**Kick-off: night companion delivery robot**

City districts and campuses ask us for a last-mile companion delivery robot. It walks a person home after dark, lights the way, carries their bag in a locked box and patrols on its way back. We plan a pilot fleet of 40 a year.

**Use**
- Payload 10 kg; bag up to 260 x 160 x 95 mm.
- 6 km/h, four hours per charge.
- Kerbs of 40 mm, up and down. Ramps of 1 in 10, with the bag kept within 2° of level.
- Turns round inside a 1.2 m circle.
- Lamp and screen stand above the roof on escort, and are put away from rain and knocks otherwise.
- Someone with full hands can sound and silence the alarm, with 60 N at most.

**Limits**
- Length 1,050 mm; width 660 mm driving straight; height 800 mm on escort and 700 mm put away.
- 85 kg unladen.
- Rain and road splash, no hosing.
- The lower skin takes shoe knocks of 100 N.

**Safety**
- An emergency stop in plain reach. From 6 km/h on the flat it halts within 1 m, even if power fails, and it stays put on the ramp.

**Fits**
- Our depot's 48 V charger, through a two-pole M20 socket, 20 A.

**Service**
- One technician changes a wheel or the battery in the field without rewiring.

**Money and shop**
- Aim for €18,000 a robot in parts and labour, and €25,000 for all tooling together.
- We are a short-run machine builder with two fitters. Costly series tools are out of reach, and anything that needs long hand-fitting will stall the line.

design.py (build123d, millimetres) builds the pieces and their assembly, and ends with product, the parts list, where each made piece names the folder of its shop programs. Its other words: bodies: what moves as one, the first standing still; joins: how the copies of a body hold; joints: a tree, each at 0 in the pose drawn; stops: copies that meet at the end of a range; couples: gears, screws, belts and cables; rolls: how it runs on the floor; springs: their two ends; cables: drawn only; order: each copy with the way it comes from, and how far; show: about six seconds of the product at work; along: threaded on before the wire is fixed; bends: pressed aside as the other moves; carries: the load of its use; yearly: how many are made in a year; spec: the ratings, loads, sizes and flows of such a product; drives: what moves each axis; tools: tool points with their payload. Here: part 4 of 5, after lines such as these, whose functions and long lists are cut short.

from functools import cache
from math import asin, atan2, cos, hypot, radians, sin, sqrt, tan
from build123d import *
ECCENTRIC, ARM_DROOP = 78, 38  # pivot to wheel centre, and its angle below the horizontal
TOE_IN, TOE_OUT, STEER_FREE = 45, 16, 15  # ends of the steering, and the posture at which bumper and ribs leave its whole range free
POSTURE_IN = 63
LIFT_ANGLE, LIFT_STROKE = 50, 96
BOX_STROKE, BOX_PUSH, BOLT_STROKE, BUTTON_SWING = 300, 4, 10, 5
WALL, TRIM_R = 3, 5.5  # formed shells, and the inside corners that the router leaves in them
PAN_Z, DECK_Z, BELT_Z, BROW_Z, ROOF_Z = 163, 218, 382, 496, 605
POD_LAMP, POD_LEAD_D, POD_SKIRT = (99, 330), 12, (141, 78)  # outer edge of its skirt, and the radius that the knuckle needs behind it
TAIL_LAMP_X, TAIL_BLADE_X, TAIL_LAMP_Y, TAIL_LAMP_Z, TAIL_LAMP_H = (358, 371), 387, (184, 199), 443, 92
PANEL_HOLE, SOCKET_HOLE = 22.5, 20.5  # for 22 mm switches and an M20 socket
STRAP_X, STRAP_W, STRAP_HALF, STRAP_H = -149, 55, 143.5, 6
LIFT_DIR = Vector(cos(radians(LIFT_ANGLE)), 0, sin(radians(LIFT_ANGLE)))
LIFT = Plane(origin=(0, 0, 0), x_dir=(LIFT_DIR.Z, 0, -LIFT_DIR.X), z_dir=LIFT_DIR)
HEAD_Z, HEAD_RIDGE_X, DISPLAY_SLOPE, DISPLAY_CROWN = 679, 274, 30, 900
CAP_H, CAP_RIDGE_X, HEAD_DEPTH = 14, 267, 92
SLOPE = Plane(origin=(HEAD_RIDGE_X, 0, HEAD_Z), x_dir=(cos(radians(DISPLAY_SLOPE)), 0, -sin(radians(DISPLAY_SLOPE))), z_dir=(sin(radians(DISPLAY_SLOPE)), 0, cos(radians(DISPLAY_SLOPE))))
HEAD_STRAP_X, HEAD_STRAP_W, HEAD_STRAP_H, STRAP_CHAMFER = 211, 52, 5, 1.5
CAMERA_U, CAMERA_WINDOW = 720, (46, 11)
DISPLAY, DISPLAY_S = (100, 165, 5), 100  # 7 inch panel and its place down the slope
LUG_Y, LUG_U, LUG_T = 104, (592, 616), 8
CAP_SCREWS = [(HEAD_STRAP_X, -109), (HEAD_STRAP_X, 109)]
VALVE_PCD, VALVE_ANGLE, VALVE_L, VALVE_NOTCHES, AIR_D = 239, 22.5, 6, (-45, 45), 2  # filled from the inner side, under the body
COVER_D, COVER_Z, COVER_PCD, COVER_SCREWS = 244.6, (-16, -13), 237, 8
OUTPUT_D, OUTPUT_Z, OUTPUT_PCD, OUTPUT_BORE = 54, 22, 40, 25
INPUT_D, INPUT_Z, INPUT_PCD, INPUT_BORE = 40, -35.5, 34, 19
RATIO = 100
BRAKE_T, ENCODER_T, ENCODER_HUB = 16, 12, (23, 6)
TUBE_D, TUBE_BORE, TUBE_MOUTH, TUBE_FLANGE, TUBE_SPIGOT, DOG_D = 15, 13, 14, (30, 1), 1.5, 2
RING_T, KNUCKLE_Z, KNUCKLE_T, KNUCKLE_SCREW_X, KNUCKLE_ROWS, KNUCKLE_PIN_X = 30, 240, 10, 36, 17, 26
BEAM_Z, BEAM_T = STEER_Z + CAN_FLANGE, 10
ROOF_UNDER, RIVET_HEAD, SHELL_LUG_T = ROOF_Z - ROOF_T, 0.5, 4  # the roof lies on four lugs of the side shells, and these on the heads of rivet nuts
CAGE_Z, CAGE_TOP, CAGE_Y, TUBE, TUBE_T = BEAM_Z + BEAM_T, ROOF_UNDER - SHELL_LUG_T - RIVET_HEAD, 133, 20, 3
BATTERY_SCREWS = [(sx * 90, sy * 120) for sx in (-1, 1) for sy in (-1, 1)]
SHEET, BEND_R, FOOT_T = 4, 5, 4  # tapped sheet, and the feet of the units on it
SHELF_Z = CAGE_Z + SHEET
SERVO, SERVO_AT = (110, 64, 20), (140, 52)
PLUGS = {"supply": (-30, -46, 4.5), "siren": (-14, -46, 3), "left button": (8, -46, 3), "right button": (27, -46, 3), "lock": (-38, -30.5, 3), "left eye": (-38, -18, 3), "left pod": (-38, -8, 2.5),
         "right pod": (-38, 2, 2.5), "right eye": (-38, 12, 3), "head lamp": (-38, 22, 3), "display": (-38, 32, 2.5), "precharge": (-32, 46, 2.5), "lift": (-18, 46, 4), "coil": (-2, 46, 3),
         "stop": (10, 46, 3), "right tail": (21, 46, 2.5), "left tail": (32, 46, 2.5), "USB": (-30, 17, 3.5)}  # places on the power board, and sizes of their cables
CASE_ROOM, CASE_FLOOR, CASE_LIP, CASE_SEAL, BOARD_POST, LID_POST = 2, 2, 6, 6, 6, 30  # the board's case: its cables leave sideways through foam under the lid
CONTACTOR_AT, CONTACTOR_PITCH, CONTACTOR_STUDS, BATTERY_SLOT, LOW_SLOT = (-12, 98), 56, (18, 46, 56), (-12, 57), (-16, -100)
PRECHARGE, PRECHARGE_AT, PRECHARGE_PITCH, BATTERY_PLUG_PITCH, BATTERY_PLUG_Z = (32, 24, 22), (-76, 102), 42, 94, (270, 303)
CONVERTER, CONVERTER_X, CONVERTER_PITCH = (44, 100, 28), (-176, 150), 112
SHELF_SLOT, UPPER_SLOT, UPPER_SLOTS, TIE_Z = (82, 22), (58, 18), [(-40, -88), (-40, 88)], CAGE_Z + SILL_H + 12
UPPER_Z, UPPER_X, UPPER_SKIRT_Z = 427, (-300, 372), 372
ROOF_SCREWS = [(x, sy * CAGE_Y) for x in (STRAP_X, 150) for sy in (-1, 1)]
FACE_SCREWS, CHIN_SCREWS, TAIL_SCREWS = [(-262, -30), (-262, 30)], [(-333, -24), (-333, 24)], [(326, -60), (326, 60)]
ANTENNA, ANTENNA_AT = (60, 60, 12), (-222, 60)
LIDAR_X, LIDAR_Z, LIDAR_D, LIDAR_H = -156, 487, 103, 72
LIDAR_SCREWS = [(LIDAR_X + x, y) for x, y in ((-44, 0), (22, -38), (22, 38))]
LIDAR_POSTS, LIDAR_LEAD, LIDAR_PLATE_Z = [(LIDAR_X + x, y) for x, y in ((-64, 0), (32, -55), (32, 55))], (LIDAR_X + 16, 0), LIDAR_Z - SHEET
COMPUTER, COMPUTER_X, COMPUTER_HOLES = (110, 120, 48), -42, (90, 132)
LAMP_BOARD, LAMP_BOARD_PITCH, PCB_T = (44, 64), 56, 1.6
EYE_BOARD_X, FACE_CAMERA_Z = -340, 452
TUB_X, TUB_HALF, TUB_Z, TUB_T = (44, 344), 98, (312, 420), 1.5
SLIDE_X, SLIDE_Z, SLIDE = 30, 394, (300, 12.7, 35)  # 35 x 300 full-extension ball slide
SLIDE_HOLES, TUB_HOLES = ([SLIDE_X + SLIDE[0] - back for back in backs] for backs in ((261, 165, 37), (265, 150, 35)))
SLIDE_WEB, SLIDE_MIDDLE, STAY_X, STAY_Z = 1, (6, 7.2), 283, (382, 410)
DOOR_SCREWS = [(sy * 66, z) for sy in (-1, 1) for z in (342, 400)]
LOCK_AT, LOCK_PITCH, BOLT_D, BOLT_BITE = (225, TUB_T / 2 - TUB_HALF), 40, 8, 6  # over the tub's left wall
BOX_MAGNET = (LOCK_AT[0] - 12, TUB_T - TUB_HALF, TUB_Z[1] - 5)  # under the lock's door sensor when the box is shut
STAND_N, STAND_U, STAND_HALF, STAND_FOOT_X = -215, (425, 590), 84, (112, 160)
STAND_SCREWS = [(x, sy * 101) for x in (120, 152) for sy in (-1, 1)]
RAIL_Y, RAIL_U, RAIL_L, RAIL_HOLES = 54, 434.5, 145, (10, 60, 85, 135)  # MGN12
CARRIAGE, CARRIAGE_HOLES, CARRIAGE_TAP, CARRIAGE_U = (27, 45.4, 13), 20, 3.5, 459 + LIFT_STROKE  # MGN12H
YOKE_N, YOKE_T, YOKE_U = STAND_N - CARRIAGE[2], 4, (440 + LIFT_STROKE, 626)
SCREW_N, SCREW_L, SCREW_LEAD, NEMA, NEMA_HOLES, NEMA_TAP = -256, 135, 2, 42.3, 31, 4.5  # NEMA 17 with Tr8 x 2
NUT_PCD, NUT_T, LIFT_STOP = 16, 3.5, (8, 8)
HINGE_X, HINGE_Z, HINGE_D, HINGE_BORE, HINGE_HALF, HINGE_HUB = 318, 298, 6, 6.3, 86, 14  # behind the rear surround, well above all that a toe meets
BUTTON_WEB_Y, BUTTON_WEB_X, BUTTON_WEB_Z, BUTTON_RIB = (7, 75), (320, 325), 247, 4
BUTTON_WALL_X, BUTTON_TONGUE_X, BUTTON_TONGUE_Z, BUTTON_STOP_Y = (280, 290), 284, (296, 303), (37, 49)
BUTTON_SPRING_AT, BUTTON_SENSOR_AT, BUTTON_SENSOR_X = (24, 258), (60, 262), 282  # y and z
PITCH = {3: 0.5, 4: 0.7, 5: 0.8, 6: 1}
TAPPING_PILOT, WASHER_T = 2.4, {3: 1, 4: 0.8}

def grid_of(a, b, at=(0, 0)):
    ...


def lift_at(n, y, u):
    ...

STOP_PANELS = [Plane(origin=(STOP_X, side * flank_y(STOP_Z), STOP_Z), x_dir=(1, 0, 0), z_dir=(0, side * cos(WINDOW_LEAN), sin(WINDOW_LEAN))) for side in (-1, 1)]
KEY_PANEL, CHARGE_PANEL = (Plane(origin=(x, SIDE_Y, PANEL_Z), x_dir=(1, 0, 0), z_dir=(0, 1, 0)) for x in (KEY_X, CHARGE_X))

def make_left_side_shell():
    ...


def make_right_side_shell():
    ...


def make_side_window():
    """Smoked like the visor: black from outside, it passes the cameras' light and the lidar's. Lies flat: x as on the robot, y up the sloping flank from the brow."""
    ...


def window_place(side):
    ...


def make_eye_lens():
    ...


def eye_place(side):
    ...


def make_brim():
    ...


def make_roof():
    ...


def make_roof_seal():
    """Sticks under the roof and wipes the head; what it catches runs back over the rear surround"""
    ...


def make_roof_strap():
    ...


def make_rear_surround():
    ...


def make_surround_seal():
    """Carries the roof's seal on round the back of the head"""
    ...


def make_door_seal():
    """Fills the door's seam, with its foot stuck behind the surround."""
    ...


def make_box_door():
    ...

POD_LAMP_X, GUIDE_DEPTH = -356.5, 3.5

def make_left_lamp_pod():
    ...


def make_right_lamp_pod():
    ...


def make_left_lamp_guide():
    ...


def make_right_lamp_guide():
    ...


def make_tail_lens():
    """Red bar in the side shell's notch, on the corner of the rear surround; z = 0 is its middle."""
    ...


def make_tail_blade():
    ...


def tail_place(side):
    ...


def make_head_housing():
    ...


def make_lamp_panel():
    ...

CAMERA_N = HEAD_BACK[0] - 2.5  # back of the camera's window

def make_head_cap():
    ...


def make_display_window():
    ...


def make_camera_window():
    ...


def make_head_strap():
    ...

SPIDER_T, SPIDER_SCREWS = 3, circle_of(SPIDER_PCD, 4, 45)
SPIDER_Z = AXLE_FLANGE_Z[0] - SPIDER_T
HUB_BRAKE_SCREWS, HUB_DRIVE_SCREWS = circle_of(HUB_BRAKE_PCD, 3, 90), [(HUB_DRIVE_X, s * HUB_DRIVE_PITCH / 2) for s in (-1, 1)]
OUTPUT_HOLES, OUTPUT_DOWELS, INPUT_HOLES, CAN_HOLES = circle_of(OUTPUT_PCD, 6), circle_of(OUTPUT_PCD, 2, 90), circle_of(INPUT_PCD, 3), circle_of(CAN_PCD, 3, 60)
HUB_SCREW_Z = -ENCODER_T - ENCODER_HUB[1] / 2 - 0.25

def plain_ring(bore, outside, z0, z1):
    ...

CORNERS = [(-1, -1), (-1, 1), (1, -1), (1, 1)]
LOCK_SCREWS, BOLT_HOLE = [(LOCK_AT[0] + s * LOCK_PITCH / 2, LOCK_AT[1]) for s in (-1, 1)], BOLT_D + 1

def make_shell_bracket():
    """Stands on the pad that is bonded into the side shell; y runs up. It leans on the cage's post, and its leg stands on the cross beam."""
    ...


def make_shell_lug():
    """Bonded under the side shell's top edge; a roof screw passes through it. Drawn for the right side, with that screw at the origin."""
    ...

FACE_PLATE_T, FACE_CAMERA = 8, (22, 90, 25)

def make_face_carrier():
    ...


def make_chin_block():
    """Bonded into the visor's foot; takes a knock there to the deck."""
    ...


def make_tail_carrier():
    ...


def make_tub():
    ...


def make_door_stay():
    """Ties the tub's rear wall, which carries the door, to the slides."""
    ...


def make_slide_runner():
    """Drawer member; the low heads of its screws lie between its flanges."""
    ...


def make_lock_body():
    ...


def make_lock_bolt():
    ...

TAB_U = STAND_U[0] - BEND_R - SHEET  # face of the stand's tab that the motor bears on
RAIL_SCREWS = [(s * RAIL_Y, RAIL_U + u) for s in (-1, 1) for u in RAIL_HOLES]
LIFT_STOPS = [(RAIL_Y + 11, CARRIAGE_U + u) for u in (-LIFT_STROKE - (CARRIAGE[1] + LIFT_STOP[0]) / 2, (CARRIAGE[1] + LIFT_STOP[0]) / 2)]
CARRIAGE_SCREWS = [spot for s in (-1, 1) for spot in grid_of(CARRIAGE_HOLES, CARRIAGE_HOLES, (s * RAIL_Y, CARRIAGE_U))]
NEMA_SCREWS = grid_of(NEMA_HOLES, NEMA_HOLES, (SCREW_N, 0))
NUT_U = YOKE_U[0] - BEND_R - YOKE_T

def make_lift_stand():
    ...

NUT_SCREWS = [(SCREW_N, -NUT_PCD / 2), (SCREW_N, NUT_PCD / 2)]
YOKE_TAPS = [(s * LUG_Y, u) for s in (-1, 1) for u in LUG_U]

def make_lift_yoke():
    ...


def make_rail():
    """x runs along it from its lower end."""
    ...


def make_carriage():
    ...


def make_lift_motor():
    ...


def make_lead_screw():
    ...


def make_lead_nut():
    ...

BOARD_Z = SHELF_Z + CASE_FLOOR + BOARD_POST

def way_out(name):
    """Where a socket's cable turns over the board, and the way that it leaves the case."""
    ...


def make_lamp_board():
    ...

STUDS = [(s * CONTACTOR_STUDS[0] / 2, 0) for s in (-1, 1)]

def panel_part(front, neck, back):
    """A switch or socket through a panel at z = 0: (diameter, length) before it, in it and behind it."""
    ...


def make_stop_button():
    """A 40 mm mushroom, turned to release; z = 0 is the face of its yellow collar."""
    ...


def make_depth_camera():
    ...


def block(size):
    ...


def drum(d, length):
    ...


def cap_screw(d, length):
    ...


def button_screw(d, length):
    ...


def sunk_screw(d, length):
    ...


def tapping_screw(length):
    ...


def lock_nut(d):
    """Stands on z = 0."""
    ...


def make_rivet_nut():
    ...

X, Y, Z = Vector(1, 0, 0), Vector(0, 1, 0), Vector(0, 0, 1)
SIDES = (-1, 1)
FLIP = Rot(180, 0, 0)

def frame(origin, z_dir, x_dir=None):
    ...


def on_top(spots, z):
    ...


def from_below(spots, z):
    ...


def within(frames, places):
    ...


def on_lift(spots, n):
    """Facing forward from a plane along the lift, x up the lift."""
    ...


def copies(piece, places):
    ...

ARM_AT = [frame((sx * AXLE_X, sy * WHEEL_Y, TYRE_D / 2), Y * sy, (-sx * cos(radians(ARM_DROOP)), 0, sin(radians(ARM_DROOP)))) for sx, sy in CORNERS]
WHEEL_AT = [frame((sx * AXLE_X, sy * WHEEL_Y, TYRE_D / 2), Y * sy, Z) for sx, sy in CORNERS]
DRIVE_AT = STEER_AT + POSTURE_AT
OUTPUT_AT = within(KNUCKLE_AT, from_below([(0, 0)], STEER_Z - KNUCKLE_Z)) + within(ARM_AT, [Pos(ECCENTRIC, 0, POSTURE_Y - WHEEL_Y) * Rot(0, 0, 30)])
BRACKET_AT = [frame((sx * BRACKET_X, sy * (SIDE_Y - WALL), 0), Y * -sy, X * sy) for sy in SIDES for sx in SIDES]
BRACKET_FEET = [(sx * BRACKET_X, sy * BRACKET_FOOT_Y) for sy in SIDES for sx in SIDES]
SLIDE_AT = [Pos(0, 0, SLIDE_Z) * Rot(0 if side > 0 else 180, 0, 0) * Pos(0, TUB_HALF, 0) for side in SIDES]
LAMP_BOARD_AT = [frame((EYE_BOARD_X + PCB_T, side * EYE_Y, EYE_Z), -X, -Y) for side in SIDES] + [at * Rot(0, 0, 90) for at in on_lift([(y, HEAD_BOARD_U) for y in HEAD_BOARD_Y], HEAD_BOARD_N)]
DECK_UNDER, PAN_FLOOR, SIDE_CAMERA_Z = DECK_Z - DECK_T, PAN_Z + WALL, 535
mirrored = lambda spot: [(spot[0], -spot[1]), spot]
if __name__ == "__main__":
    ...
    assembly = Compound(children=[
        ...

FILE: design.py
        *copies(make_eye_lens(), [eye_place(s) for s in SIDES]),  # Eye lens
        Location() * make_chin_block(),  # Chin block-1
        *copies(plain_ring(4, 5, -8, 0), from_below(CHIN_SCREWS, DECK_Z)),  # Chin insert
        *copies(button_screw(4, 10), from_below(CHIN_SCREWS, DECK_UNDER)),  # Chin screw
        Location() * make_face_carrier(),  # Face carrier-1
        frame((EYE_BOARD_X - FACE_PLATE_T, 0, FACE_CAMERA_Z), -X, Y) * make_depth_camera(),  # Depth camera-1
        *copies(cap_screw(3, 12), [frame((EYE_BOARD_X, s * 22.5, FACE_CAMERA_Z), X) for s in SIDES]),  # Camera screw
        *copies(make_lamp_board(), LAMP_BOARD_AT),  # Lamp board
        *copies(tapping_screw(9.5), within(LAMP_BOARD_AT[:2], from_below(mirrored((0, LAMP_BOARD_PITCH / 2)), 0)) + within(LAMP_BOARD_AT[2:], on_top(mirrored((0, LAMP_BOARD_PITCH / 2)), PCB_T))),  # Lamp board screw
        *copies(cap_screw(4, 10), on_top(FACE_SCREWS + TAIL_SCREWS, UPPER_Z + 6)),  # Carrier screw
        Location() * make_left_lamp_pod(),  # Left lamp pod-1
        Location() * make_right_lamp_pod(),  # Right lamp pod-1
        Location() * make_left_lamp_guide(),  # Left lamp guide-1
        Location() * make_right_lamp_guide(),  # Right lamp guide-1
        *copies(drum(8, 10), [frame((POD_LAMP_X, s * POD_LAMP[0], POD_LAMP[1]), X) for s in SIDES]),  # Yellow lamp
        Location() * make_rear_surround(),  # Rear surround-1
        Location() * make_tail_carrier(),  # Tail carrier-1
        Location() * make_surround_seal(),  # Surround seal-1
        Location() * make_door_seal(),  # Door seal-1
        *copies(make_tail_lens(), [tail_place(s) for s in SIDES]),  # Tail lens
        *copies(make_tail_blade(), [tail_place(s) * frame(((TAIL_LAMP_X[1] + TAIL_BLADE_X) / 2, TAIL_LAMP_Y[1], 0), -Y, X) for s in SIDES]),  # Tail blade
        Location() * make_left_side_shell(),  # Left side shell-1
        Location() * make_right_side_shell(),  # Right side shell-1
        *copies(plain_ring(PANEL_HOLE, 60, 0, 1), [panel.location for panel in STOP_PANELS]),  # Stop collar
        *copies(make_stop_button(), [panel.offset(1).location for panel in STOP_PANELS]),  # Stop button
        KEY_PANEL.location * panel_part((30, 12), (22, WALL), (22, 36)),  # Key switch-1
        CHARGE_PANEL.location * panel_part((28, 14), (20, WALL), (20, 22)),  # Charging socket-1
        *copies(plain_ring(22, 29, 0, 6), [panel.offset(-WALL - 6).location for panel in (*STOP_PANELS, KEY_PANEL)]),  # Stop button nut
        CHARGE_PANEL.offset(-WALL - 4).location * plain_ring(20, 26, 0, 4),  # Charging socket nut-1
        *copies(make_side_window(), [window_place(s) for s in SIDES]),  # Side window
        *copies(make_shell_bracket(), BRACKET_AT),  # Shell bracket
        *copies(make_shell_lug(), [frame((x, y, ROOF_UNDER - SHELL_LUG_T), Z, X * (y / CAGE_Y)) for x, y in sorted(ROOF_SCREWS, key=lambda spot: spot[1])]),  # Shell lug
        *copies(plain_ring(5, 6, -9.5, 0), from_below(BRACKET_FEET, CAGE_Z)),  # Shell insert
        *copies(cap_screw(5, 20), from_below(BRACKET_FEET, BEAM_Z)),  # Shell screw
        Location() * make_tub(),  # Tub-1
        *copies(make_slide_runner(), SLIDE_AT),  # Slide runner
        Location() * make_door_stay(),  # Door stay-1
        *copies(button_screw(4, 10), [frame((x, s * (TUB_HALF + SLIDE_WEB), SLIDE_Z), Y * s) for s in SIDES for x in TUB_HOLES]),  # Runner screw
        *copies(lock_nut(4), [frame((x, s * (TUB_HALF - TUB_T * (1 + (x > STAY_X))), SLIDE_Z), Y * -s, X) for s in SIDES for x in TUB_HOLES]),  # Runner nut
        frame(BOX_MAGNET, Y) * drum(6, 3),  # Box magnet-1
        Location() * make_box_door(),  # Box door-1
        *copies(tapping_screw(13), [frame((TUB_X[1] - TUB_T * (1 + (z > STAY_Z[0])), y, z), -X) for y, z in DOOR_SCREWS]),  # Door screw
        Pos(*LOCK_AT, UPPER_Z) * make_lock_body(),  # Box lock-1
        Pos(*LOCK_AT, UPPER_Z) * make_lock_bolt(),  # Box bolt-1
        *copies(button_screw(4, 6), on_top(LOCK_SCREWS, UPPER_Z + 2)),  # Lock screw
        Location() * make_roof(),  # Roof-1
        Location() * make_roof_seal(),  # Roof seal-1
        Pos(*ANTENNA_AT, UPPER_Z) * block(ANTENNA),  # Antenna-1
        *copies(make_rivet_nut(), on_top(ROOF_SCREWS, CAGE_TOP)),  # Roof nut
        *copies(sunk_screw(4, 20), on_top(ROOF_SCREWS, ROOF_Z)),  # Roof screw
        Pos(STRAP_X, 0, ROOF_Z) * make_roof_strap(),  # Roof strap-1
        Location() * make_brim(),  # Brim-1
        Location() * make_lift_stand(),  # Lift stand-1
        *copies(button_screw(4, 8), on_top(STAND_SCREWS, UPPER_Z + SHEET)),  # Stand screw
        *copies(make_rail(), on_lift([(s * RAIL_Y, RAIL_U) for s in SIDES], STAND_N)),  # Rail
        *copies(make_carriage(), on_lift([(s * RAIL_Y, CARRIAGE_U) for s in SIDES], STAND_N)),  # Carriage
        *copies(cap_screw(3, 8), on_lift(RAIL_SCREWS, STAND_N - 3.5)),  # Rail screw
        *copies(plain_ring(4.3, LIFT_STOP[0], 0, LIFT_STOP[1]), on_lift(LIFT_STOPS, STAND_N)),  # Lift stop
        *copies(cap_screw(4, 12), on_lift(LIFT_STOPS, STAND_N - LIFT_STOP[1])),  # Lift stop screw
        LIFT.location * Pos(SCREW_N, 0, TAB_U) * make_lift_motor(),  # Lift motor-1
        LIFT.location * Pos(SCREW_N, 0, TAB_U) * make_lead_screw(),  # Lead screw-1
        LIFT.location * Pos(SCREW_N, 0, NUT_U) * make_lead_nut(),  # Lead nut-1
        *copies(cap_screw(3, 8), within([LIFT.location], on_top(NEMA_SCREWS, TAB_U + SHEET))),  # Lift motor screw
        Location() * make_lift_yoke(),  # Lift yoke-1
        *copies(plain_ring(3.2, 9, 0, WASHER_T[3]), on_lift(CARRIAGE_SCREWS, YOKE_N - YOKE_T)),  # Yoke washer
        *copies(cap_screw(3, 8), on_lift(CARRIAGE_SCREWS, YOKE_N - YOKE_T - WASHER_T[3])),  # Yoke screw
        *copies(cap_screw(3, 12), within([LIFT.location], on_top(NUT_SCREWS, NUT_U + YOKE_T))),  # Lead nut screw
        *copies(lock_nut(3), within([LIFT.location], from_below(NUT_SCREWS, NUT_U - NUT_T))),  # Lead nut lock nut
        Location() * make_head_housing(),  # Head housing-1
        *copies(cap_screw(4, 12), on_lift(YOKE_TAPS, YOKE_N - YOKE_T - LUG_T)),  # Head screw
        Location() * make_lamp_panel(),  # Lamp panel-1
        Location() * make_head_cap(),  # Head cap-1
        Location() * make_display_window(),  # Display window-1
        SLOPE.location * Pos(DISPLAY_S, 0, 0) * FLIP * block(DISPLAY),  # Display-1
        frame(lift_at(CAMERA_N, 0, CAMERA_U), LIFT.x_dir, Y) * make_camera_window(),  # Camera window-1
        frame(lift_at(CAMERA_N - 3, 0, CAMERA_U), -LIFT.x_dir, Y) * block((24, 10, 7)),  # Rear camera-1
        *copies(tapping_screw(13), on_top(CAP_SCREWS, HEAD_Z - CAP_H + 4)),  # Cap screw
        Pos(HEAD_STRAP_X, 0, HEAD_Z) * make_head_strap(),  # Head strap-1
    ])


# ---- Pieces

GREY, DARK, BLACK, ALU = "#7d7d7d paint", "#3c3c3e paint", "#0e0e10 plastic", "aluminium"
BAR, SHEET_ALU = "aluminium 6061-T6", "aluminium 5052-H32"
MADE = {
    "Cage sill": (BAR, ALU), "Cage post": (BAR, ALU), "Cage cross tube": (BAR, ALU), "Cage roof rail": (BAR, ALU), "Cross beam": (BAR, ALU),
    "Steering shaft": ("stainless steel 303", "stainless steel"), "Posture shaft": ("stainless steel 303", "stainless steel"), "Motor can": (BAR, "black anodised aluminium"),
    "Bearing cover": (BAR, "black anodised aluminium"), "Steering tube": (BAR, ALU), "Posture tube": (BAR, ALU), "Knuckle plate": (BAR, "black anodised aluminium"),
    "Knuckle ring": (BAR, "black anodised aluminium"), "Arm": (BAR, GREY), "Inner disc": ("PETG", GREY), "Hub cap": ("PETG", GREY), "Axle": ("aluminium 7075-T6", ALU), "Axle spacer": (BAR, ALU), "Rim": (BAR, GREY),
    "Tyre": ("rubber NR", "black rubber"), "Motor cover": (BAR, ALU), "Outer disc": (BAR, GREY), "Light ring": ("PETG", "#b8b8b4 plastic"),
    "Shelf": (SHEET_ALU, ALU), "Power board": ("FR4", "green"), "Board case": ("PETG", BLACK), "Board lid": (SHEET_ALU, ALU), "Deck": (SHEET_ALU, GREY), "Battery tray": (SHEET_ALU, ALU), "Tray catch": (SHEET_ALU, ALU), "Belly pan": ("ABS", GREY), "Bumper": ("ABS", DARK),
    "Button bracket": ("PETG", BLACK), "Button spring": ("stainless steel 304", "stainless steel"), "Button pin": ("stainless steel 304", "stainless steel"),
    "Left foot button": ("PETG", DARK), "Right foot button": ("PETG", DARK), "Left button strip": ("resin", "#d8707e plastic"), "Right button strip": ("resin", "#d8707e plastic"),
    "Upper deck": (SHEET_ALU, ALU), "Lidar plate": (SHEET_ALU, ALU), "Visor": ("PC", BLACK), "Eye lens": ("resin", "white plastic"), "Face carrier": ("resin", BLACK), "Chin block": ("ABS", BLACK), "Lamp board": ("FR4", "white"),
    "Left lamp pod": ("resin", "#1c1c1e paint"), "Right lamp pod": ("resin", "#1c1c1e paint"), "Left lamp guide": ("resin", "#c9c27a plastic"), "Right lamp guide": ("resin", "#c9c27a plastic"),
    "Rear surround": ("ABS", DARK), "Tail carrier": ("ABS", BLACK), "Tail lens": ("resin", "#c8324b plastic"), "Tail blade": ("acrylic", "clear"),
    "Left side shell": ("ABS", GREY), "Right side shell": ("ABS", GREY), "Side window": ("acrylic", BLACK), "Shell bracket": ("ABS", BLACK), "Shell lug": ("ABS", BLACK), "Tub": (SHEET_ALU, ALU), "Door stay": (SHEET_ALU, ALU),
    "Box door": ("resin", DARK), "Roof": ("ABS", DARK), "Roof strap": ("ABS", GREY), "Brim": ("ABS", GREY), "Lift stand": (SHEET_ALU, ALU), "Lift yoke": (SHEET_ALU, ALU), "Head housing": ("resin", GREY),
    "Lamp panel": ("resin", "white plastic"), "Head cap": ("resin", "#1c1c1e paint"), "Display window": ("acrylic", "clear"), "Camera window": ("acrylic", "clear"), "Head strap": ("ABS", GREY)}
STANDARD = {  # screws in metal threads take a medium threadlocker, the spigots of drives and hubs a flange sealant
    "ISO4762 M3x8": ["Shaft screw", "Rail screw", "Lift motor screw", "Yoke screw"], "ISO4762 M3x12": ["Camera screw", "Lead nut screw"], "ISO4762 M3x30": ["Steering cover screw"], "ISO4762 M3x45": ["Posture cover screw"],
    "ISO4762 M4x8": ["Upper deck screw"], "ISO4762 M4x10": ["Carrier screw", "Stator screw", "Outer disc screw"], "ISO4762 M4x12": ["Button bracket screw", "Head screw", "Lift stop screw", "Lidar screw", "Catch screw"], "ISO4762 M4x16": ["Output screw", "Axle screw"],
    "ISO4762 M4x20": ["Flange screw"], "ISO4762 M5x20": ["Shell screw"],
    "ISO4762 M6x16": ["Knuckle screw"], "ISO4762 M6x12": ["Cage bolt"], "ISO4762 M6x70": ["Deck bolt"], "ISO7380 M3x6": ["Spider screw"], "ISO7380 M3x8": ["Board screw"], "ISO7380 M4x5": ["Channel screw"], "ISO7380 M4x6": ["Lock screw"],
    "ISO7380 M4x8": ["Shelf unit screw", "Deck unit screw", "Computer screw", "Stand screw", "Tray screw"], "ISO7380 M4x10": ["Shelf screw", "Pan screw", "Runner screw", "Chin screw"],
    "ISO7380 M6x12": ["Battery screw"], "ISO10642 M3x8": ["Motor cover screw"], "ISO10642 M3x12": ["Inner disc screw"], "ISO10642 M4x20": ["Roof screw"],
    "TAPPING 2.9x9.5": ["Lamp board screw"], "TAPPING 2.9x13": ["Cap screw", "Door screw"], "ISO2338 4x12": ["Knuckle dowel", "Output dowel", "Axle dowel"], "ISO2338 12x40": ["Stop pin"], "INSERT M5x9.5": ["Shell insert"],
    "INSERT M4x8": ["Chin insert"], "ISO10511 M3": ["Lead nut lock nut"], "ISO10511 M4": ["Runner nut"], "ISO7089 M4": ["Button bracket washer"],
    "ORING 27x1.5": ["Tube ring"], "MAGNET 6x3": ["Button magnet", "Box magnet"], "BEARING 6804": ["Rear bearing inner ring", "Rear bearing outer ring"]}


def threads(d, spots, z0, z1, male=False, pitch=None):
    return [{"male": male, "d": d, "pitch": pitch or PITCH[d], "from": [x, y, z0], "to": [x, y, z1]} for x, y in spots]


def unit(name, material, finish, grams, tapped_holes=()):
    return {"bought": name, "material": material, "finish": finish, "grams": grams, **({"threads": list(tapped_holes)} if tapped_holes else {})}


REDUCER = "strain wave reducer, sealed hollow high-torque unit 17, 100 to 1, 31 N m, peak 70, shock 143, bore 19, crossed roller output for 124 N m of tilt, 325 static"
JOINT_MOTOR, HUB_MOTOR = "frameless torque motor 50 x 14, 48 V, 0.5 N m, peak 1.4", "frameless outer-rotor hub motor 230 x 8, 48 V 250 W, 8 N m, Hall sensors"
BRAKE, ENCODER, WHEEL_BEARING = "spring-applied brake 0.6 N m, 48 V, bore 20 with two flats, IP65", "dual absolute hollow-shaft encoder 62 x 12 with its own bearings, 5 V, IP65", "thin section bearing 40 x 52 x 7, radial, sealed (6808-2RS)"
LOCK, RAIL_SET, LIFT_DRIVE = "solenoid bolt lock 12 V 6 W, spring out, stroke 10, with door sensor and release knob, IP65", "profile rail MGN12H, 145 long", "NEMA 17 lead screw stepper Tr8 x 2, 12 V 1.5 A, with encoder, driver, stall output and nut, IP65"
STOP, SOCKET, ORIGIN = "emergency stop button 22 mm, 2 NC, 6 A, IP65", "charging socket M20 with sprung cap, 2 pole, 60 V 20 A, IP67", [(0, 0)]
WHEEL_BRAKE, SLIDE_SET = "thin spring-applied brake 116 x 12, 8 N m, 48 V, 4 W held open, disc for a 60 hexagon", "push-to-open ball slide 35 x 300, three members, full extension, 25 kg"
HUB_THREAD = {"male": False, "d": 3, "pitch": PITCH[3], "from": [ENCODER_HUB[0] / 2, 0, HUB_SCREW_Z], "to": [TUBE_D / 2, 0, HUB_SCREW_Z]}
UNITS = {
    "Reducer housing": unit(REDUCER, "alloy steel", "grey steel", 680),
    "Reducer output": unit(REDUCER, "bearing steel", "bright steel", 210, threads(4, OUTPUT_HOLES, OUTPUT_Z, OUTPUT_Z - 11)),
    "Reducer input": unit(REDUCER, "alloy steel", "bright steel", 125, threads(3, INPUT_HOLES, INPUT_Z, INPUT_Z + 6)),
    "Joint stator": unit(JOINT_MOTOR, "laminated silicon steel, copper", "copper", 114), "Joint rotor": unit(JOINT_MOTOR, "steel, neodymium magnets", "nickel", 49),
    "Brake": unit(BRAKE, "steel", "blackened steel", 230), "Brake disc": unit(BRAKE, "steel", "steel", 35),
    "Encoder": unit(ENCODER, "aluminium", BLACK, 45), "Encoder motor ring": unit(ENCODER, "steel", "steel", 10), "Encoder output ring": unit(ENCODER, "steel", "steel", 24, [HUB_THREAD]),
    "Encoder set screw": unit("dog point set screw M3 x 5, ISO 4028", "stainless steel", "stainless steel", 0.17, threads(3, ORIGIN, 0, -4, True)),
    "Hub stator": unit(HUB_MOTOR, "laminated silicon steel, copper", "copper", 1250, threads(3, HUB_BRAKE_SCREWS + HUB_DRIVE_SCREWS, SPIDER_Z, SPIDER_Z + SPIDER_T)), "Hub rotor": unit(HUB_MOTOR, "steel, neodymium magnets", "nickel", 260),
    "Hub brake": unit(WHEEL_BRAKE, "steel", "blackened steel", 390), "Hub brake disc": unit(WHEEL_BRAKE, "steel", "steel", 45),
    "Hub drive": unit("potted miniature brushless servo drive 48 V, 20 A peak, CAN, with brake and 12 V lamp outputs", "aluminium", "blue anodised aluminium", 32),
    "Wheel plug": unit("keyed blind-mate plug 18 x 18, 4 pole, 60 V 15 A, IP67, moulded on its cable", "PA6", BLACK, 6), "Wheel socket": unit("keyed blind-mate socket 22 x 14, 4 pole, 60 V 15 A, IP67", "PA6", BLACK, 7),
    "Tyre valve": unit("flush needle inflation valve M5 x 5, with thread seal", "brass", "brass", 0.7, threads(5, ORIGIN, 0, VALVE_L - 1, True)),
    "Hub bearing inner ring": unit(WHEEL_BEARING, "bearing steel", "bright steel", 12), "Hub bearing outer ring": unit(WHEEL_BEARING, "bearing steel", "bright steel", 21),
    "Wheel lamp": unit("side-emitting LED strip 12 V 3 W, potted, IP67", "polyurethane", "white plastic", 12),
    "Servo drive": unit("two-axis brushless servo drive 48 V, 10 A peak, CAN, with a brake output and a 15 A fused outlet for the hub, IP65", "aluminium", "blue anodised aluminium", 200),
    "Contactor": unit("sealed DC contactor 100 A, coil 12 V 2 W, with mirror contact", "PBT", BLACK, 190), "Stud boot": unit("terminal boot for an M8 stud", "rubber EPDM", "black rubber", 2),
    "Precharge unit": unit("potted precharge relay with resistor, 47 ohm 25 W, coil 12 V 0.5 W", "PBT", BLACK, 40),
    "Battery plug": unit("blind-mate battery plug, 2 power and 10 small poles, 60 V 60 A, IP67", "PA6", BLACK, 70),
    "Key switch": unit("key switch 22 mm, off - run - push, 60 V 1 A, IP65", "brass", "chrome", 55, threads(22, ORIGIN, 0, -16, True, 1)), "Stop collar": unit("yellow collar 60 x 22.5 x 1 for a stop button", "PC", "yellow plastic", 3),
    "Roof seal": unit("self-adhesive wiper strip 3 x 12, 520 long", "rubber EPDM", "black rubber", 18), "Surround seal": unit("self-adhesive wiper strip 5 x 22, 600 long", "rubber EPDM", "black rubber", 45),
    "Door seal": unit("self-adhesive lip seal 4 x 5.5, 900 long", "rubber EPDM", "black rubber", 14), "Board seal": unit("self-adhesive closed-cell foam tape 6 x 4.2, two turns of 450", "foam EPDM", "black rubber", 3),
    "Converter": unit("potted DC converter 48 V to 12 V 100 W", "aluminium", ALU, 260), "Siren": unit("siren and speaker 12 V 10 W, IP65", "ABS", BLACK, 120),
    "Stop button": unit(STOP, "PA6", "red plastic", 60, threads(22, ORIGIN, 0, -16, True, 1)), "Stop button nut": unit("panel nut M22 x 1", "PA6", BLACK, 3, threads(22, ORIGIN, 0, 6, pitch=1)),
    "Charging socket": unit(SOCKET, "PA6", BLACK, 35, threads(20, ORIGIN, 0, -14, True, 1)), "Charging socket nut": unit("panel nut M20 x 1", "PA6", BLACK, 2, threads(20, ORIGIN, 0, 4, pitch=1)),
    "Battery": unit("lithium-ion battery pack 48 V 38 Ah in a sealed aluminium case, IP67, with protection board and CAN, main relay for a key switch, drive output with interlock and 40 A fuse, two outputs with 5 A fuses, and thermistor", "aluminium", "blue plastic", 11000, threads(6, BATTERY_SCREWS, 0, 10)),
    "Board post": unit("hexagon standoff M3 x 6, male-female", "brass", "nickel", 1.3, threads(3, ORIGIN, 0, -6, True) + threads(3, ORIGIN, BOARD_POST, 1)),
    "Lid post": unit("hexagon standoff M3 x 30, male-female", "brass", "nickel", 6.3, threads(3, ORIGIN, 0, -6, True) + threads(3, ORIGIN, LID_POST, LID_POST - 10)),
    "Lidar spacer": unit("hexagon standoff M4 x 56, male-female", "aluminium", ALU, 8, threads(4, ORIGIN, 0, -6, True) + threads(4, ORIGIN, LIDAR_PLATE_Z - UPPER_Z, LIDAR_PLATE_Z - UPPER_Z - 10)),
    "Pan post": unit("hexagon standoff M4 x 48, male-female", "aluminium", ALU, 7, threads(4, ORIGIN, 0, -6, True) + threads(4, ORIGIN, DECK_UNDER - PAN_FLOOR, DECK_UNDER - PAN_FLOOR - 10)),
    "Roof nut": unit("blind rivet nut M4, reduced head, sheet 0.5-3, steel", "zinc steel", "zinc steel", 1.1, threads(4, ORIGIN, -5.5, -10)),
    "Lead grommet": unit("rubber sleeve grommet 6 x 4.2 x 8", "rubber EPDM", "black rubber", 0.12), "Deck grommet": unit("rubber grommet for an 8 mm hole, 8 x 5, 4 mm panel", "rubber EPDM", "black rubber", 0.35),
    "Axle grommet": unit("rubber sleeve grommet 4 x 1.5 x 3", "rubber EPDM", "black rubber", 0.04),
    "Shelf edge trim": unit("edge trim for 4 mm sheet, 190 long", "rubber EPDM", "black rubber", 2.5), "Upper edge trim": unit("edge trim for 4 mm sheet, 140 long", "rubber EPDM", "black rubber", 1.8),
    "Cable tie": unit("nylon tie 4.8 x 200, as drawn tight round a square post", "PA6", BLACK, 1), "Yoke washer": unit("thick washer DIN 7349, 3.2 x 9 x 1", "steel", "zinc steel", 0.4),
    "Lift stop": unit("aluminium spacer 8 x 4.3 x 8", "aluminium", ALU, 0.8), "Deck spacer": unit("aluminium spacer 14 x 6.4 x 56", "aluminium", ALU, 18),
    "Catch spacer": unit("aluminium spacer 9 x 4.3 x 4", "aluminium", ALU, 0.5),
    "Button sensor": unit("linear Hall sensor 8 mm, 12 V, output 0.5 to 4.5 V, IP67", "stainless steel", "stainless steel", 12),
    "Red lamp": unit("LED lamp 8 mm, red, 12 V 0.25 W, IP67", "PC", "red plastic", 2), "Yellow lamp": unit("LED lamp 8 mm, yellow, 12 V 0.25 W, IP67", "PC", "yellow plastic", 2),
    "Slide channel": unit(SLIDE_SET, "steel", "zinc steel", 255), "Slide runner": unit(SLIDE_SET, "steel", "zinc steel", 85),
    "Computer": unit("fanless robot computer 12 V 30 W with modem, satellite receiver, inertial unit and CAN, IP65", "aluminium", "black anodised aluminium", 900),
    "Lidar": unit("16-channel lidar 12 V 8 W", "aluminium", "#30343a plastic", 830, threads(4, [(x - LIDAR_X, y) for x, y in LIDAR_SCREWS], 0, 10)),
    "Depth camera": unit("stereo depth camera, USB 5 V 3 W", "aluminium", ALU, 72, threads(3, [(-22.5, 0), (22.5, 0)], 0, 6)),
    "Side camera": unit("wide-angle camera, USB 5 V 1 W, self-adhesive", "ABS", BLACK, 12), "Rear camera": unit("camera module, USB 5 V 1 W", "FR4", BLACK, 4),
    "Tail camera": unit("wide-angle camera 8 x 24, USB 5 V 1 W, IP67", "stainless steel", BLACK, 6),
    "Antenna": unit("satellite and mobile antenna, self-adhesive", "ABS", BLACK, 55), "Display": unit("7 inch LCD panel 12 V 4 W", "glass", BLACK, 150),
    "Box lock": unit(LOCK, "steel", "zinc steel", 130), "Box bolt": unit(LOCK, "steel", "bright steel", 18),
    "Rail": unit(RAIL_SET, "stainless steel", "bright steel", 90), "Carriage": unit(RAIL_SET, "stainless steel", "steel", 54, threads(3, grid_of(CARRIAGE_HOLES, CARRIAGE_HOLES), CARRIAGE[2], CARRIAGE[2] - CARRIAGE_TAP)),
    "Lift motor": unit(LIFT_DRIVE, "steel", "blackened steel", 330, threads(3, grid_of(NEMA_HOLES, NEMA_HOLES), 0, -NEMA_TAP)), "Lead screw": unit(LIFT_DRIVE, "stainless steel", "bright steel", 55),
    "Lead nut": unit(LIFT_DRIVE, "brass", "brass", 14)}


# ---- Bodies, joints, joins and order

def nth(k, *pieces):
    """Copy k, counted from 0, of each piece."""
    return [f"{piece}-{k + 1}" for piece in pieces]


def lot(piece, count, k=0):
    """Set k of count copies."""
    return [f"{piece}-{k * count + i + 1}" for i in range(count)]


def put(names, way=None, travel=60, **more):
    return {"put": [names] if isinstance(names, str) else names, **({"from": list(way), "travel": travel} if way else {}), **more}


def group(name, *steps):
    return {"group": name, "steps": list(steps)}


def hinge(name, on, moves, at, axis, **more):
    return {"name": name, "type": "hinge", "on": on, "moves": moves, "at": list(at), "axis": list(axis), **more}


bodies, joints, stops, joins, couples, drives, benches = {"chassis": []}, [], [], [], [], [], []
CORNER_NAMES = ["front left", "front right", "rear left", "rear right"]

for c, ((sx, sy), where) in enumerate(zip(CORNERS, CORNER_NAMES)):
    knuckle, arm, wheel, out = f"{where} knuckle", f"{where} arm", f"{where} wheel", Y * sy
    bodies[knuckle] = nth(c, "Knuckle plate", "Knuckle ring") + lot("Knuckle dowel", 2, c) + lot("Knuckle screw", 4, c)
    bodies[arm] = (nth(c, "Arm", "Wheel plug", "Inner disc", "Hub cap", "Axle", "Axle grommet", "Axle spacer", "Axle dowel", "Wheel socket", "Hub stator", "Hub brake", "Hub drive", "Outer disc", "Light ring", "Wheel lamp")
                   + lot("Inner disc screw", 3, c) + lot("Axle screw", 6, c) + lot("Spider screw", 5, c) + lot("Stator screw", 4, c) + lot("Hub bearing inner ring", 2, c) + lot("Outer disc screw", 2, c))
    bodies[wheel] = nth(c, "Rim", "Tyre", "Tyre valve", "Hub rotor", "Motor cover", "Hub brake disc") + lot("Motor cover screw", COVER_SCREWS, c) + lot("Hub bearing outer ring", 2, c)
    # Steering is positive for toe-in, posture for the wheel going down and in. At full toe-in, with the arms in, the robot turns on the spot and its tyres scrub 9 degrees
    # The controller narrows the steering with the posture, to 30 of toe-in with the arm level and out and 10 of toe-out with it in
    for kind, m, on, moves, axis, ahead, reach in (("Steering", c, "chassis", knuckle, Z * (-sx * sy), -Z, [-TOE_OUT, TOE_IN]), ("Posture", c + 4, knuckle, arm, Y * sx, out, [-ARM_DROOP, POSTURE_IN])):
        name, braked = f"{where} {kind.lower()}", kind == "Posture"
        shaft, tube = nth(c, f"{kind} shaft", f"{kind} tube")
        housing, output, intake, can, stator, rotor, inner, outer, cover, dog = nth(m, "Reducer housing", "Reducer output", "Reducer input", "Motor can", "Joint stator", "Joint rotor",
                                                                                    "Rear bearing inner ring", "Rear bearing outer ring", "Bearing cover", "Encoder set screw")
        encoder, brake = nth(m, "Encoder", "Encoder motor ring", "Encoder output ring"), nth(c, "Brake", "Brake disc") * braked
        screws, dowels = lot(f"{kind} cover screw", 3, c), lot("Output dowel", 2, m)
        bodies[on] += [housing, can, *nth(m, "Lead grommet"), stator, outer, cover, encoder[0], *brake[:1], *screws, *lot("Flange screw", 6, m)]
        bodies[moves] += [output, tube, *nth(m, "Tube ring"), encoder[2], dog, *dowels, *lot("Output screw", 6, m)]
        bodies[f"{name} rotor"] = [intake, shaft, rotor, inner, encoder[1], *brake[1:], *lot("Shaft screw", 3, m)]
        joints += [hinge(name, on, moves, DRIVE_AT[m].position, axis, range=reach, **({} if braked else {"after": {f"{where} posture": STEER_FREE}})),
                   hinge(f"{name} rotor", on, f"{name} rotor", DRIVE_AT[m].position, axis)]
        couples.append({"follows": f"{name} rotor", "drive": name, "ratio": -RATIO, "between": [intake, output], "unit": True})
        drives.append({"joint": name, "by": [stator, rotor], "rated": 31, "peak": 70, "speed": 90, "brake": braked})
        joins += [[stator, can, "glue"], [rotor, shaft, "glue"], [inner, shaft, "press"], [*nth(m, "Lead grommet"), can, "glue"], *[[dowel, output, "press"] for dowel in dowels]]
        benches.append(group(f"{name} drive", put([housing, output, intake]), put(dowels, ahead, 20), put(shaft, -ahead, 20), put(lot("Shaft screw", 3, m), -ahead, 80), put(can, -ahead, 110),
                             put([stator, rotor], -ahead, 70), put(nth(m, "Lead grommet"), Plane(DRIVE_AT[m]).x_dir, 25), put([inner, outer], -ahead, 40), put(cover, -ahead, 40),
                             *[put(brake, -ahead, 30)] * braked, put(encoder, -ahead, 20), put(screws, -ahead, 50), put(tube, ahead, 150), put(dog, Plane(OUTPUT_AT[m]).x_dir, 30),
                             put(nth(m, "Tube ring"), ahead, 20)))
    pins = lot("Stop pin", 2, c if sx < 0 else 5 - c)
    stops += [{"joint": f"{where} steering", "at": at, "between": [*nth(c, "Knuckle plate"), pin]} for at, pin in zip((-TOE_OUT, TOE_IN), pins)]
    joints.append(hinge(wheel, arm, wheel, WHEEL_AT[c].position, -Y))
    drives.append({"joint": wheel, "by": nth(c, "Hub stator", "Hub rotor"), "rated": 8, "peak": 22, "speed": 750, "brake": True})
    rim, axle, disc, cover, ring_part = nth(c, "Rim", "Axle", "Outer disc", "Motor cover", "Knuckle ring")
    inners, outers = lot("Hub bearing inner ring", 2, c), lot("Hub bearing outer ring", 2, c)
    joins += [[*nth(c, "Hub rotor"), rim, "glue"], [outers[0], cover, "press"], [outers[1], rim, "press"], [*nth(c, "Axle dowel"), axle, "press"],
              *[[part, axle, "glue"] for part in nth(c, "Wheel socket", "Axle grommet")], [*nth(c, "Wheel plug", "Arm"), "glue"], [*nth(c, "Light ring"), disc, "glue"], [*nth(c, "Wheel lamp"), disc, "glue"],
              *[[pin, ring_part, "press"] for pin in lot("Knuckle dowel", 2, c)], *[[pin, f"Cross beam-{c // 2 + 1}", "press"] for pin in pins],
              [*nth(c, "Hub cap", "Arm"), "glue"]]  # the cap sticks on tape that peels
    benches += [group(knuckle, put(ring_part), put(lot("Knuckle dowel", 2, c), Z, 20), put(nth(c, "Knuckle plate"), Z, 20), put(lot("Knuckle screw", 4, c), Z, 30)),
                group(f"{where} disc", put(disc), put(nth(c, "Light ring"), -out, 30), put(nth(c, "Wheel lamp"), -out, 30)),
                group(f"{where} cover", put(cover), put([inners[0], outers[0]], out, 20)),
                group(wheel, put(rim), put(nth(c, "Tyre valve"), -out, 30), put(nth(c, "Tyre"), out, 70), put([inners[1], outers[1]], -out), put(axle, -out), put(nth(c, "Axle dowel"), -out, 20),
                      put(nth(c, "Hub stator", "Hub rotor"), -out), put(lot("Stator screw", 4, c), -out), put(nth(c, "Hub brake", "Hub brake disc"), -out), put(nth(c, "Hub drive"), -out),
                      put(lot("Spider screw", 5, c), -out), put(f"@{where} cover", -out, 30), put(lot("Motor cover screw", COVER_SCREWS, c), -out, 30), put(nth(c, "Axle grommet"), out, 20),
                      put(f"@{where} disc", out, 30), put(lot("Outer disc screw", 2, c), -out), put(nth(c, "Wheel socket"), -out, 30))]

bodies["box"] = [*nth(0, "Tub", "Door stay", "Box door", "Box magnet"), *lot("Slide runner", 2), *lot("Runner screw", 6), *lot("Runner nut", 6), *lot("Door screw", 4)]
bodies["bolt"], bodies["lead screw"] = ["Box bolt-1"], ["Lead screw-1"]
HEAD_BOARDS = lot("Lamp board", 5)[2:]
bodies["head"] = [*nth(0, "Lift yoke", "Lead nut", "Head housing", "Lamp panel", "Head cap", "Display window", "Display", "Camera window", "Rear camera", "Head strap"), *lot("Carriage", 2),
                  *lot("Yoke washer", 8), *lot("Yoke screw", 8), *lot("Lead nut screw", 2), *lot("Lead nut lock nut", 2), *lot("Head screw", 4), *lot("Cap screw", 2), *HEAD_BOARDS, *lot("Lamp board screw", 10)[4:]]
joints += [{"name": "head", "type": "slide", "on": "chassis", "moves": "head", "at": list(lift_at(STAND_N - 5, 0, CARRIAGE_U)), "axis": list(LIFT_DIR), "range": [-LIFT_STROKE, 0]},
           hinge("lead screw", "chassis", "lead screw", lift_at(SCREW_N, 0, TAB_U), LIFT_DIR),
           {"name": "bolt", "type": "slide", "on": "chassis", "moves": "bolt", "at": [*LOCK_AT, UPPER_Z + 20], "axis": list(Z), "range": [0, BOLT_STROKE]},
           # A push frees the slides' catches; at the full stroke their stops hold the box, which comes out only with their release levers lifted
           {"name": "box", "type": "slide", "on": "chassis", "moves": "box", "at": [SLIDE_X + SLIDE[0] / 2, 0, SLIDE_Z], "axis": list(X), "range": [-BOX_PUSH, BOX_STROKE], "after": {"bolt": BOLT_STROKE}, "comes_out": True}]
couples.append({"follows": "lead screw", "drive": "head", "ratio": -360 / SCREW_LEAD, "between": ["Lead screw-1", "Lead nut-1"], "unit": True})
drives += [{"joint": "head", "by": ["Lift motor-1", "Lead screw-1"], "rated": 120, "peak": 200, "speed": 15}, {"joint": "bolt", "by": ["Box lock-1", "Box bolt-1"], "rated": 5, "peak": 10, "speed": 100}]
stops += [{"joint": "head", "at": -LIFT_STROKE, "between": ["Carriage-2", "Lift stop-1"]}, {"joint": "head", "at": 0, "between": ["Carriage-2", "Lift stop-2"]},
          {"joint": "box", "at": -BOX_PUSH, "between": ["Slide runner-1", "Slide channel-1"]}]
springs = []
for k, (side, hand) in enumerate(zip(SIDES, ("Left", "Right"))):
    name, (button, strip, pod, guide, shell) = f"{hand.lower()} button", nth(0, *(f"{hand} {piece}" for piece in ("foot button", "button strip", "lamp pod", "lamp guide", "side shell")))
    magnet, lamp, sensor, eye, lens, blade, window, yellow = nth(k, "Button magnet", "Red lamp", "Button sensor", "Eye lens", "Tail lens", "Tail blade", "Side window", "Yellow lamp")
    brackets, inserts, lugs = (lot(piece, 2, k) for piece in ("Shell bracket", "Shell insert", "Shell lug"))
    bodies[name] = [button, strip, magnet, lamp]
    joints.append(hinge(name, "chassis", name, (HINGE_X, side * sum(BUTTON_WEB_Y) / 2, HINGE_Z), Y, range=[0, BUTTON_SWING]))
    stops += [{"joint": name, "at": at, "between": [button, "Button bracket-1"]} for at in (0, BUTTON_SWING)]
    springs.append({"copy": nth(k, "Button spring")[0], **{end: [body, [x, side * BUTTON_SPRING_AT[0], BUTTON_SPRING_AT[1]]] for end, body, x in (("from", "chassis", BUTTON_WALL_X[1]), ("to", name, BUTTON_WEB_X[0]))}})
    joins += [[a, b, "glue"] for a, b in ((strip, button), (magnet, button), (lamp, button), (sensor, "Button bracket-1"), (eye, "Face carrier-1"), (pod, "Visor-1"), (guide, pod), (yellow, pod),
                                          (lens, "Rear surround-1"), (blade, lens), (f"Red lamp-{k + 3}", lens), (window, shell), *[(part, shell) for part in brackets + lugs],
                                          (f"Side camera-{k + 1}", f"Cage post-{k + 1}"))]
    joins += [[insert, bracket, "press"] for insert, bracket in zip(inserts, brackets)] + [[f"Chin insert-{k + 1}", "Chin block-1", "press"]]  # knurled, and set with heat
    joins += [[f"Cage post-{k + i}", other, "weld"] for i in (1, 3) for other in (f"Cage sill-{k + 1}", f"Cage roof rail-{k + 1}", f"Cage cross tube-{(i + 1) // 2}")]  # TIG
    (collar, stop, nut), outward = nth(k, "Stop collar", "Stop button", "Stop button nut"), STOP_PANELS[k].z_dir
    controls = [put(collar, outward, 10), put(stop, outward), put(nut, -outward)]
    controls += [put(nth(0, "Key switch", "Charging socket"), Y), put(["Stop button nut-3", "Charging socket nut-1"], -Y)] * (side > 0)
    benches += [group(name, put(button), put(lamp, X, 30), put(strip, X, 20), put(magnet, -X, 8)),
                group(f"{hand.lower()} side", put(shell), put(lugs, Y * -side, 60), put(window, Y * -side, 80), put(brackets, Y * -side, 90), put(inserts, -Z, 20), *controls)]
joins += [[a, b, "glue"] for a, b in (nth(0, *pair) for pair in (("Face carrier", "Visor"), ("Chin block", "Visor"), ("Tail carrier", "Rear surround"), ("Bumper", "Belly pan"), ("Antenna", "Upper deck"),
                                                                 ("Brim", "Roof"), ("Lamp panel", "Head housing"), ("Display window", "Head cap"), ("Display", "Head cap"), ("Camera window", "Head cap"),
                                                                 ("Rear camera", "Head cap"), ("Button pin", "Button bracket"), ("Tail camera", "Belly pan"), ("Box magnet", "Tub"), ("Roof seal", "Roof"),
                                                                 ("Surround seal", "Rear surround"), ("Door seal", "Rear surround"), ("Board seal", "Board case")))]
joins += [[boot, "Contactor-1", "press"] for boot in lot("Stud boot", 2)]
joins += [["Roof strap-1", "Roof-1", "glue"], ["Head strap-1", "Head cap-1", "glue"]]  # they cover screws, and stick on tape that peels
joins += [[*nth(k, "Cable tie", "Cage post"), "tie"] for k in range(4)]  # a ratchet strap
joins += [[f"Roof nut-{k + 1}", f"Cage roof rail-{k % 2 + 1}", "crimp"] for k in range(4)]  # rivet nuts, upset behind the wall

FORWARD = -LIFT.x_dir
order = [
    put(lot("Cage sill", 2)), put(lot("Cage post", 4), Z, 20), put(lot("Cage cross tube", 2), Z, 200), put(lot("Cage roof rail", 2), Z, 20),
    *[group(f"beam {k + 1}", put(nth(k, "Cross beam")), put(lot("Stop pin", 4, k), -Z, 20)) for k in range(2)], put("@beam 1", -Z, 20), put("@beam 2", -Z, 20),
    put(lot("Cage bolt", 8), Z, 70), put(lot("Roof nut", 4), Z, 20), *benches,
    group("shelf", put("Shelf-1"), put(nth(0, "Shelf edge trim", "Battery plug"), Z, 40), put(lot("Servo drive", 4) + nth(0, "Contactor", "Precharge unit"), Z, 20), put(lot("Shelf unit screw", 14), Z),
          put(lot("Stud boot", 2), Z, 20), put("Board case-1", Z), put(lot("Board post", 4), Z), put("Power board-1", Z), put(lot("Lid post", 4), Z)),
    put("@shelf", path=[[0, 0, 16], [-520, 0, 0]]), put(lot("Shelf screw", 4), Z, 30),
    # Each corner's cables are threaded while it stands open: the wheel's from its plug, by its bare end, before the inner disc closes the arm's groove
    *[step for c, ((sx, sy), where) in enumerate(zip(CORNERS, CORNER_NAMES)) for step in (
        put(f"@{where} steering drive", -Z, 130), put(lot("Flange screw", 6, c), -Z, 50), put(f"@{where} knuckle", -Z, 30), put(lot("Output screw", 6, c), -Z, 30),
        put(f"@{where} posture drive", Y * sy, 130), put(lot("Flange screw", 6, c + 4), Y * sy, 50), put(nth(c, "Arm"), Y * sy, 30), put(lot("Output screw", 6, c + 4), Y * sy, 30),
        put(nth(c, "Wheel plug"), Y * sy, 20), put(nth(c, "Inner disc"), Y * sy, 20), put(lot("Inner disc screw", 3, c), Y * sy, 20))],
    put(lot("Cable tie", 4), in_place="tied"),
    group("deck", put("Deck-1"), put(lot("Converter", 2) + lot("Deck grommet", 2), Z), put(lot("Deck unit screw", 4), Z), put("Siren-1", -Z), put(lot("Deck unit screw", 6)[4:], -Z),
          put("Button bracket-1", Z), put(lot("Button bracket washer", 4), Z), put(lot("Button bracket screw", 4), Z), put(lot("Button sensor", 2) + lot("Button spring", 2), X),
          put("@left button", X, 90), put("@right button", X, 90), put("Button pin-1", Y, 230), put(lot("Pan post", 8), -Z, 20), put(lot("Deck spacer", 8), Z, 20)),
    put("@deck", -Z, 150), put(lot("Deck bolt", 8), -Z, 80),
    group("battery", put("Battery tray-1"), put("Battery-1", Z), put(lot("Battery screw", 4), -Z, 20)), put("@battery", -Z, 130),
    put(lot("Catch spacer", 2), -Z, 20), put(lot("Tray catch", 2), -Z, 20), put(lot("Catch screw", 2), -Z, 20), put(lot("Tray screw", 4), -Z),
    put("Board seal-1", Z, 30), put("Board lid-1", Z, 30), put(lot("Board screw", 4), Z, 30),
    group("upper deck", put("Upper deck-1"), put(lot("Upper edge trim", 2), Z, 20), put(lot("Slide channel", 2), -Z), put(lot("Channel screw", 3), Y, 20), put(lot("Channel screw", 3, 1), -Y, 20)),
    put("@upper deck", X, 700), put(lot("Upper deck screw", 4), Z, 40), put(nth(0, "Computer", "Antenna"), Z, 200), put(lot("Computer screw", 4), Z, 200),
    group("lidar", put("Lidar plate-1"), put("Lidar-1", Z, 20), put(lot("Lidar screw", 3), -Z, 20)),
    put(lot("Lidar spacer", 3), Z, 200), put("@lidar", Z, 130), put(lot("Lidar screw", 3, 1), Z, 130), put("Side camera-1", -Y, 20), put("Side camera-2", Y, 20),
    group("face carrier", put("Face carrier-1"), put("Depth camera-1", -X), put(lot("Camera screw", 2) + lot("Lamp board", 2), X, 120), put(lot("Lamp board screw", 4), X, 120)),
    group("chin", put("Chin block-1"), put(lot("Chin insert", 2), -Z, 20)),
    group("face", put("Visor-1"), put("@face carrier", X, 220), put("@chin", X, 120), put(lot("Eye lens", 2) + nth(0, "Left lamp pod", "Right lamp pod"), -X, 120), put(lot("Yellow lamp", 2), -X),
          put(nth(0, "Left lamp guide", "Right lamp guide"), -X, 120)),
    put("@face", -X, 220), put(lot("Carrier screw", 2), Z, 200), put(lot("Chin screw", 2), -Z),
    group("tail", put("Rear surround-1"), put("Tail carrier-1", -X, 220), put(nth(0, "Surround seal", "Door seal"), -X, 220),
          *[step for k, side in enumerate(SIDES) for step in (put(f"Tail lens-{k + 1}", Y * side), put(f"Red lamp-{k + 3}", Y * -side, 30), put(f"Tail blade-{k + 1}", Y * side))]),
    put("@tail", X, 220), put(lot("Carrier screw", 2, 1), Z, 200),
    *[put(f"@{hand} side", path=[[0, side * 52, 0], [0, 0, 400]]) for side, hand in zip(SIDES, ("left", "right"))], put(lot("Shell screw", 4), -Z, 130),
    group("box", put("Tub-1"), put("Door stay-1", Z), put("Box magnet-1", Y, 20), put("Box door-1", X, 40), put(lot("Door screw", 4), -X, 20),
          *[step for k, side in enumerate(SIDES) for step in (put(nth(k, "Slide runner"), Y * side, 20), put(lot("Runner screw", 3, k), Y * side, 20), put(lot("Runner nut", 3, k), Y * -side, 20))]),
    put("@box", X, 400), put(["Box lock-1", "Box bolt-1"], Z, 220), put(lot("Lock screw", 2), Z, 200),
    group("roof", put("Roof-1"), put("Roof seal-1", -Z, 20)), put("@roof", -X, 560), put(lot("Roof screw", 4), Z, 20), put(nth(0, "Roof strap", "Brim"), Z, 40),
    group("lift", put("Lift stand-1"), put(lot("Rail", 2) + lot("Carriage", 2), FORWARD, 80), put([f"Rail screw-{k}" for k in (1, 2, 3, 5, 6, 7)] + lot("Lift stop", 2), FORWARD, 80),
          put(lot("Lift stop screw", 2), FORWARD, 80), put(["Rail screw-4", "Rail screw-8"], FORWARD, 80, aside={carriage: list(LIFT_DIR * -40) for carriage in lot("Carriage", 2)}),
          put(nth(0, "Lift motor", "Lead screw", "Lead nut"), -LIFT_DIR, 160), put(lot("Lift motor screw", 4), LIFT_DIR, 200), put("Lift yoke-1", LIFT_DIR, 80),
          put(lot("Yoke washer", 8), FORWARD), put(lot("Yoke screw", 8), FORWARD), put(lot("Lead nut screw", 2), LIFT_DIR, 100), put(lot("Lead nut lock nut", 2), -LIFT_DIR, 20)),
    put("@lift", path=[[0, 0, 25], list(LIFT_DIR * 260)]), put(lot("Stand screw", 4), Z, 220),
    group("head", put("Head housing-1"), put(HEAD_BOARDS, FORWARD, 30), put(lot("Lamp board screw", 10)[4:], FORWARD, 30)),
    put("@head", LIFT_DIR, 130), put(lot("Head screw", 4), FORWARD, 110), put("Lamp panel-1", LIFT_DIR, 130),
    group("cap", put("Head cap-1"), put("Display-1", -SLOPE.z_dir, 30), put("Display window-1", SLOPE.z_dir, 20), put("Camera window-1", -FORWARD, 20), put("Rear camera-1", FORWARD, 15)),
    put("@cap", Z, 40), put(lot("Cap screw", 2), Z, 30), put("Head strap-1", Z, 20),
    *[step for c, ((sx, sy), where) in enumerate(zip(CORNERS, CORNER_NAMES)) for step in (
        put(nth(c, "Axle spacer"), Y * sy, 20), put(f"@{where} wheel", Y * sy, 40), put(lot("Axle screw", 6, c), path=[[0, -sy * 22, 0], list(Plane(ARM_AT[c]).x_dir * -200)]), put(nth(c, "Hub cap"), -Plane(ARM_AT[c]).x_dir, 200))],
    group("pan", put("Belly pan-1"), put("Bumper-1", -X), put("Tail camera-1", X, 40)), put("@pan", -Z, 80), put(lot("Pan screw", 8), -Z, 20)]


# ---- Cables
# 48 V: battery, 38 Ah, with its own fuses. The key switch works its main relay: at off, every output is dead. The charging socket goes to its protection board.
#   Drive rail, 40 A fuse, 50 A for seconds: battery plug - contactor (6 mm2) - four servo drives (4 mm2 red and black each, 22 A peak).
#   The precharge unit lies across the contactor, and fills the drives' 3 mF through 47 ohm (1.2 A, 0.7 s) before it closes.
#   Auxiliary outputs, a 5 A fuse each: battery plug - two converters (1 mm2), which stay live after a stop.
# Each servo drive runs one corner: posture and steering motors, 8 A peak, commutated from their encoders (motor cables, 3 x 0.5 mm2); posture brake 48 V 0.2 A (brake lead);
#   two encoders 5 V (encoder leads). The wheel cable (2 x 1 mm2 for 48 V 12 A peak, and a CAN pair) ends in the arm's plug. In the wheel, the hub drive runs the hub motor,
#   16 A peak, with its Hall sensors, the hub brake, 48 V 0.2 A, and the ring lamp. CAN runs from the computer through all drives to the pack, which reports its charge and the key's position.
#   With the key at push the drives lift the hub brakes and leave the wheels free; the pack keeps a tenth of its charge back for this, or takes it from the charging socket.
# 12 V, 4.2 A at most: front converter - power board, 5 A fuse, and a self-resetting fuse in each branch. It feeds the display, and its transistors switch eyes, head lamp,
#   front and tail lamps, button lamps, lock, siren, precharge and the contactor's coil; it reads the two button sensors, zeroed at each start; USB to the computer.
#   The two stop buttons lie in series in two channels; a four-core cable takes both on from the right button to the left and back. One feeds the coil, the precharge and the lift's driver (1.5 A, with step, direction and stall); the other lies in the interlock of the
#   pack's drive output. Either drops the drive rail, and all eight brakes close by their springs. The board reads the mirror contact, and won't start on a welded contactor.
#   The lock's cable has four cores: two for its solenoid, and two for its door sensor, a contact to an input of the board. The board holds the bolt up until the box has been
#   shut for a second, so that the push can latch the slides, and the robot doesn't drive with the box open.
# 12 V, 4 A: rear converter - computer, which feeds the lidar, and over USB the depth camera and the side, rear and tail cameras; coaxial to the antenna.

BEND = 3.2  # diameters


def cable(d, colour, *way):
    """Corners of its way, each rounded to a bend; a body's name stands before the corners that it carries."""
    body, spots = "chassis", []
    for item in way:
        if isinstance(item, str):
            body = item
        else:
            spots.append((body, Vector(item)))
    headings = [(b - a).normalized() for (_, a), (_, b) in zip(spots, spots[1:])]
    through = [(*spots[0], headings[0])]
    for (body, spot), a, b in zip(spots[1:], headings, headings[1:]):
        leg = BEND * d * tan(radians(a.get_angle(b)) / 2)
        through += [(body, spot - a * leg, a), (body, spot + b * leg, b)] if leg > 0.01 else [(body, spot, a)]
    return {"d": d, "finish": f"{colour} rubber", "through": [[body, list(spot), list(heading)] for body, spot, heading in [*through, (*spots[-1], headings[-1])]]}


def from_board(name, reach, colour, *way):
    """Up from a socket of the power board, sideways out of its case, and on."""
    turn, out = way_out(name)
    return cable(PLUGS[name][2], colour, (turn.X, turn.Y, BOARD_Z + PCB_T + 2), turn, turn + out * reach, *way)


def under_shelf(name, colour, *way):
    """From the power board down through the shelf, and on over the battery."""
    turn, _ = way_out(name)
    return from_board(name, turn.Y - LOW_SLOT[1], colour, (turn.X, LOW_SLOT[1], UNDER_SHELF), *way)


def beside_board(name, reach, z):
    """A corner over the end of a cable's first straight."""
    turn, out = way_out(name)
    return (turn + out * reach).X, (turn + out * reach).Y, z


UNDER_SHELF, USB_Z, STUD_Z, PLUG_TOP, PLUG_HALF = 276, BOARD_Z + PCB_T + 4, SHELF_Z + 51, BATTERY_PLUG_Z[1], SHELF_SLOT[0] / 2 - 0.5
PLUG_SIDE_Y, STUD_X = BATTERY_SLOT[1] + SHELF_SLOT[1] / 2 - 0.5, [CONTACTOR_AT[0] + x for x, y in STUDS]
UNDER_KNUCKLE, SERVO_Y, SERVO_X = KNUCKLE_Z - 5, SERVO_AT[1] + SERVO[1] / 2, SERVO_AT[0] - SERVO[0] / 2 + 10
CONVERTER_TOP, COMPUTER_FRONT, COMPUTER_Y, HEAD_LEAD_N = DECK_Z + CONVERTER[2], COMPUTER_X - COMPUTER[0] / 2, COMPUTER[1] / 2, -268
cables = []
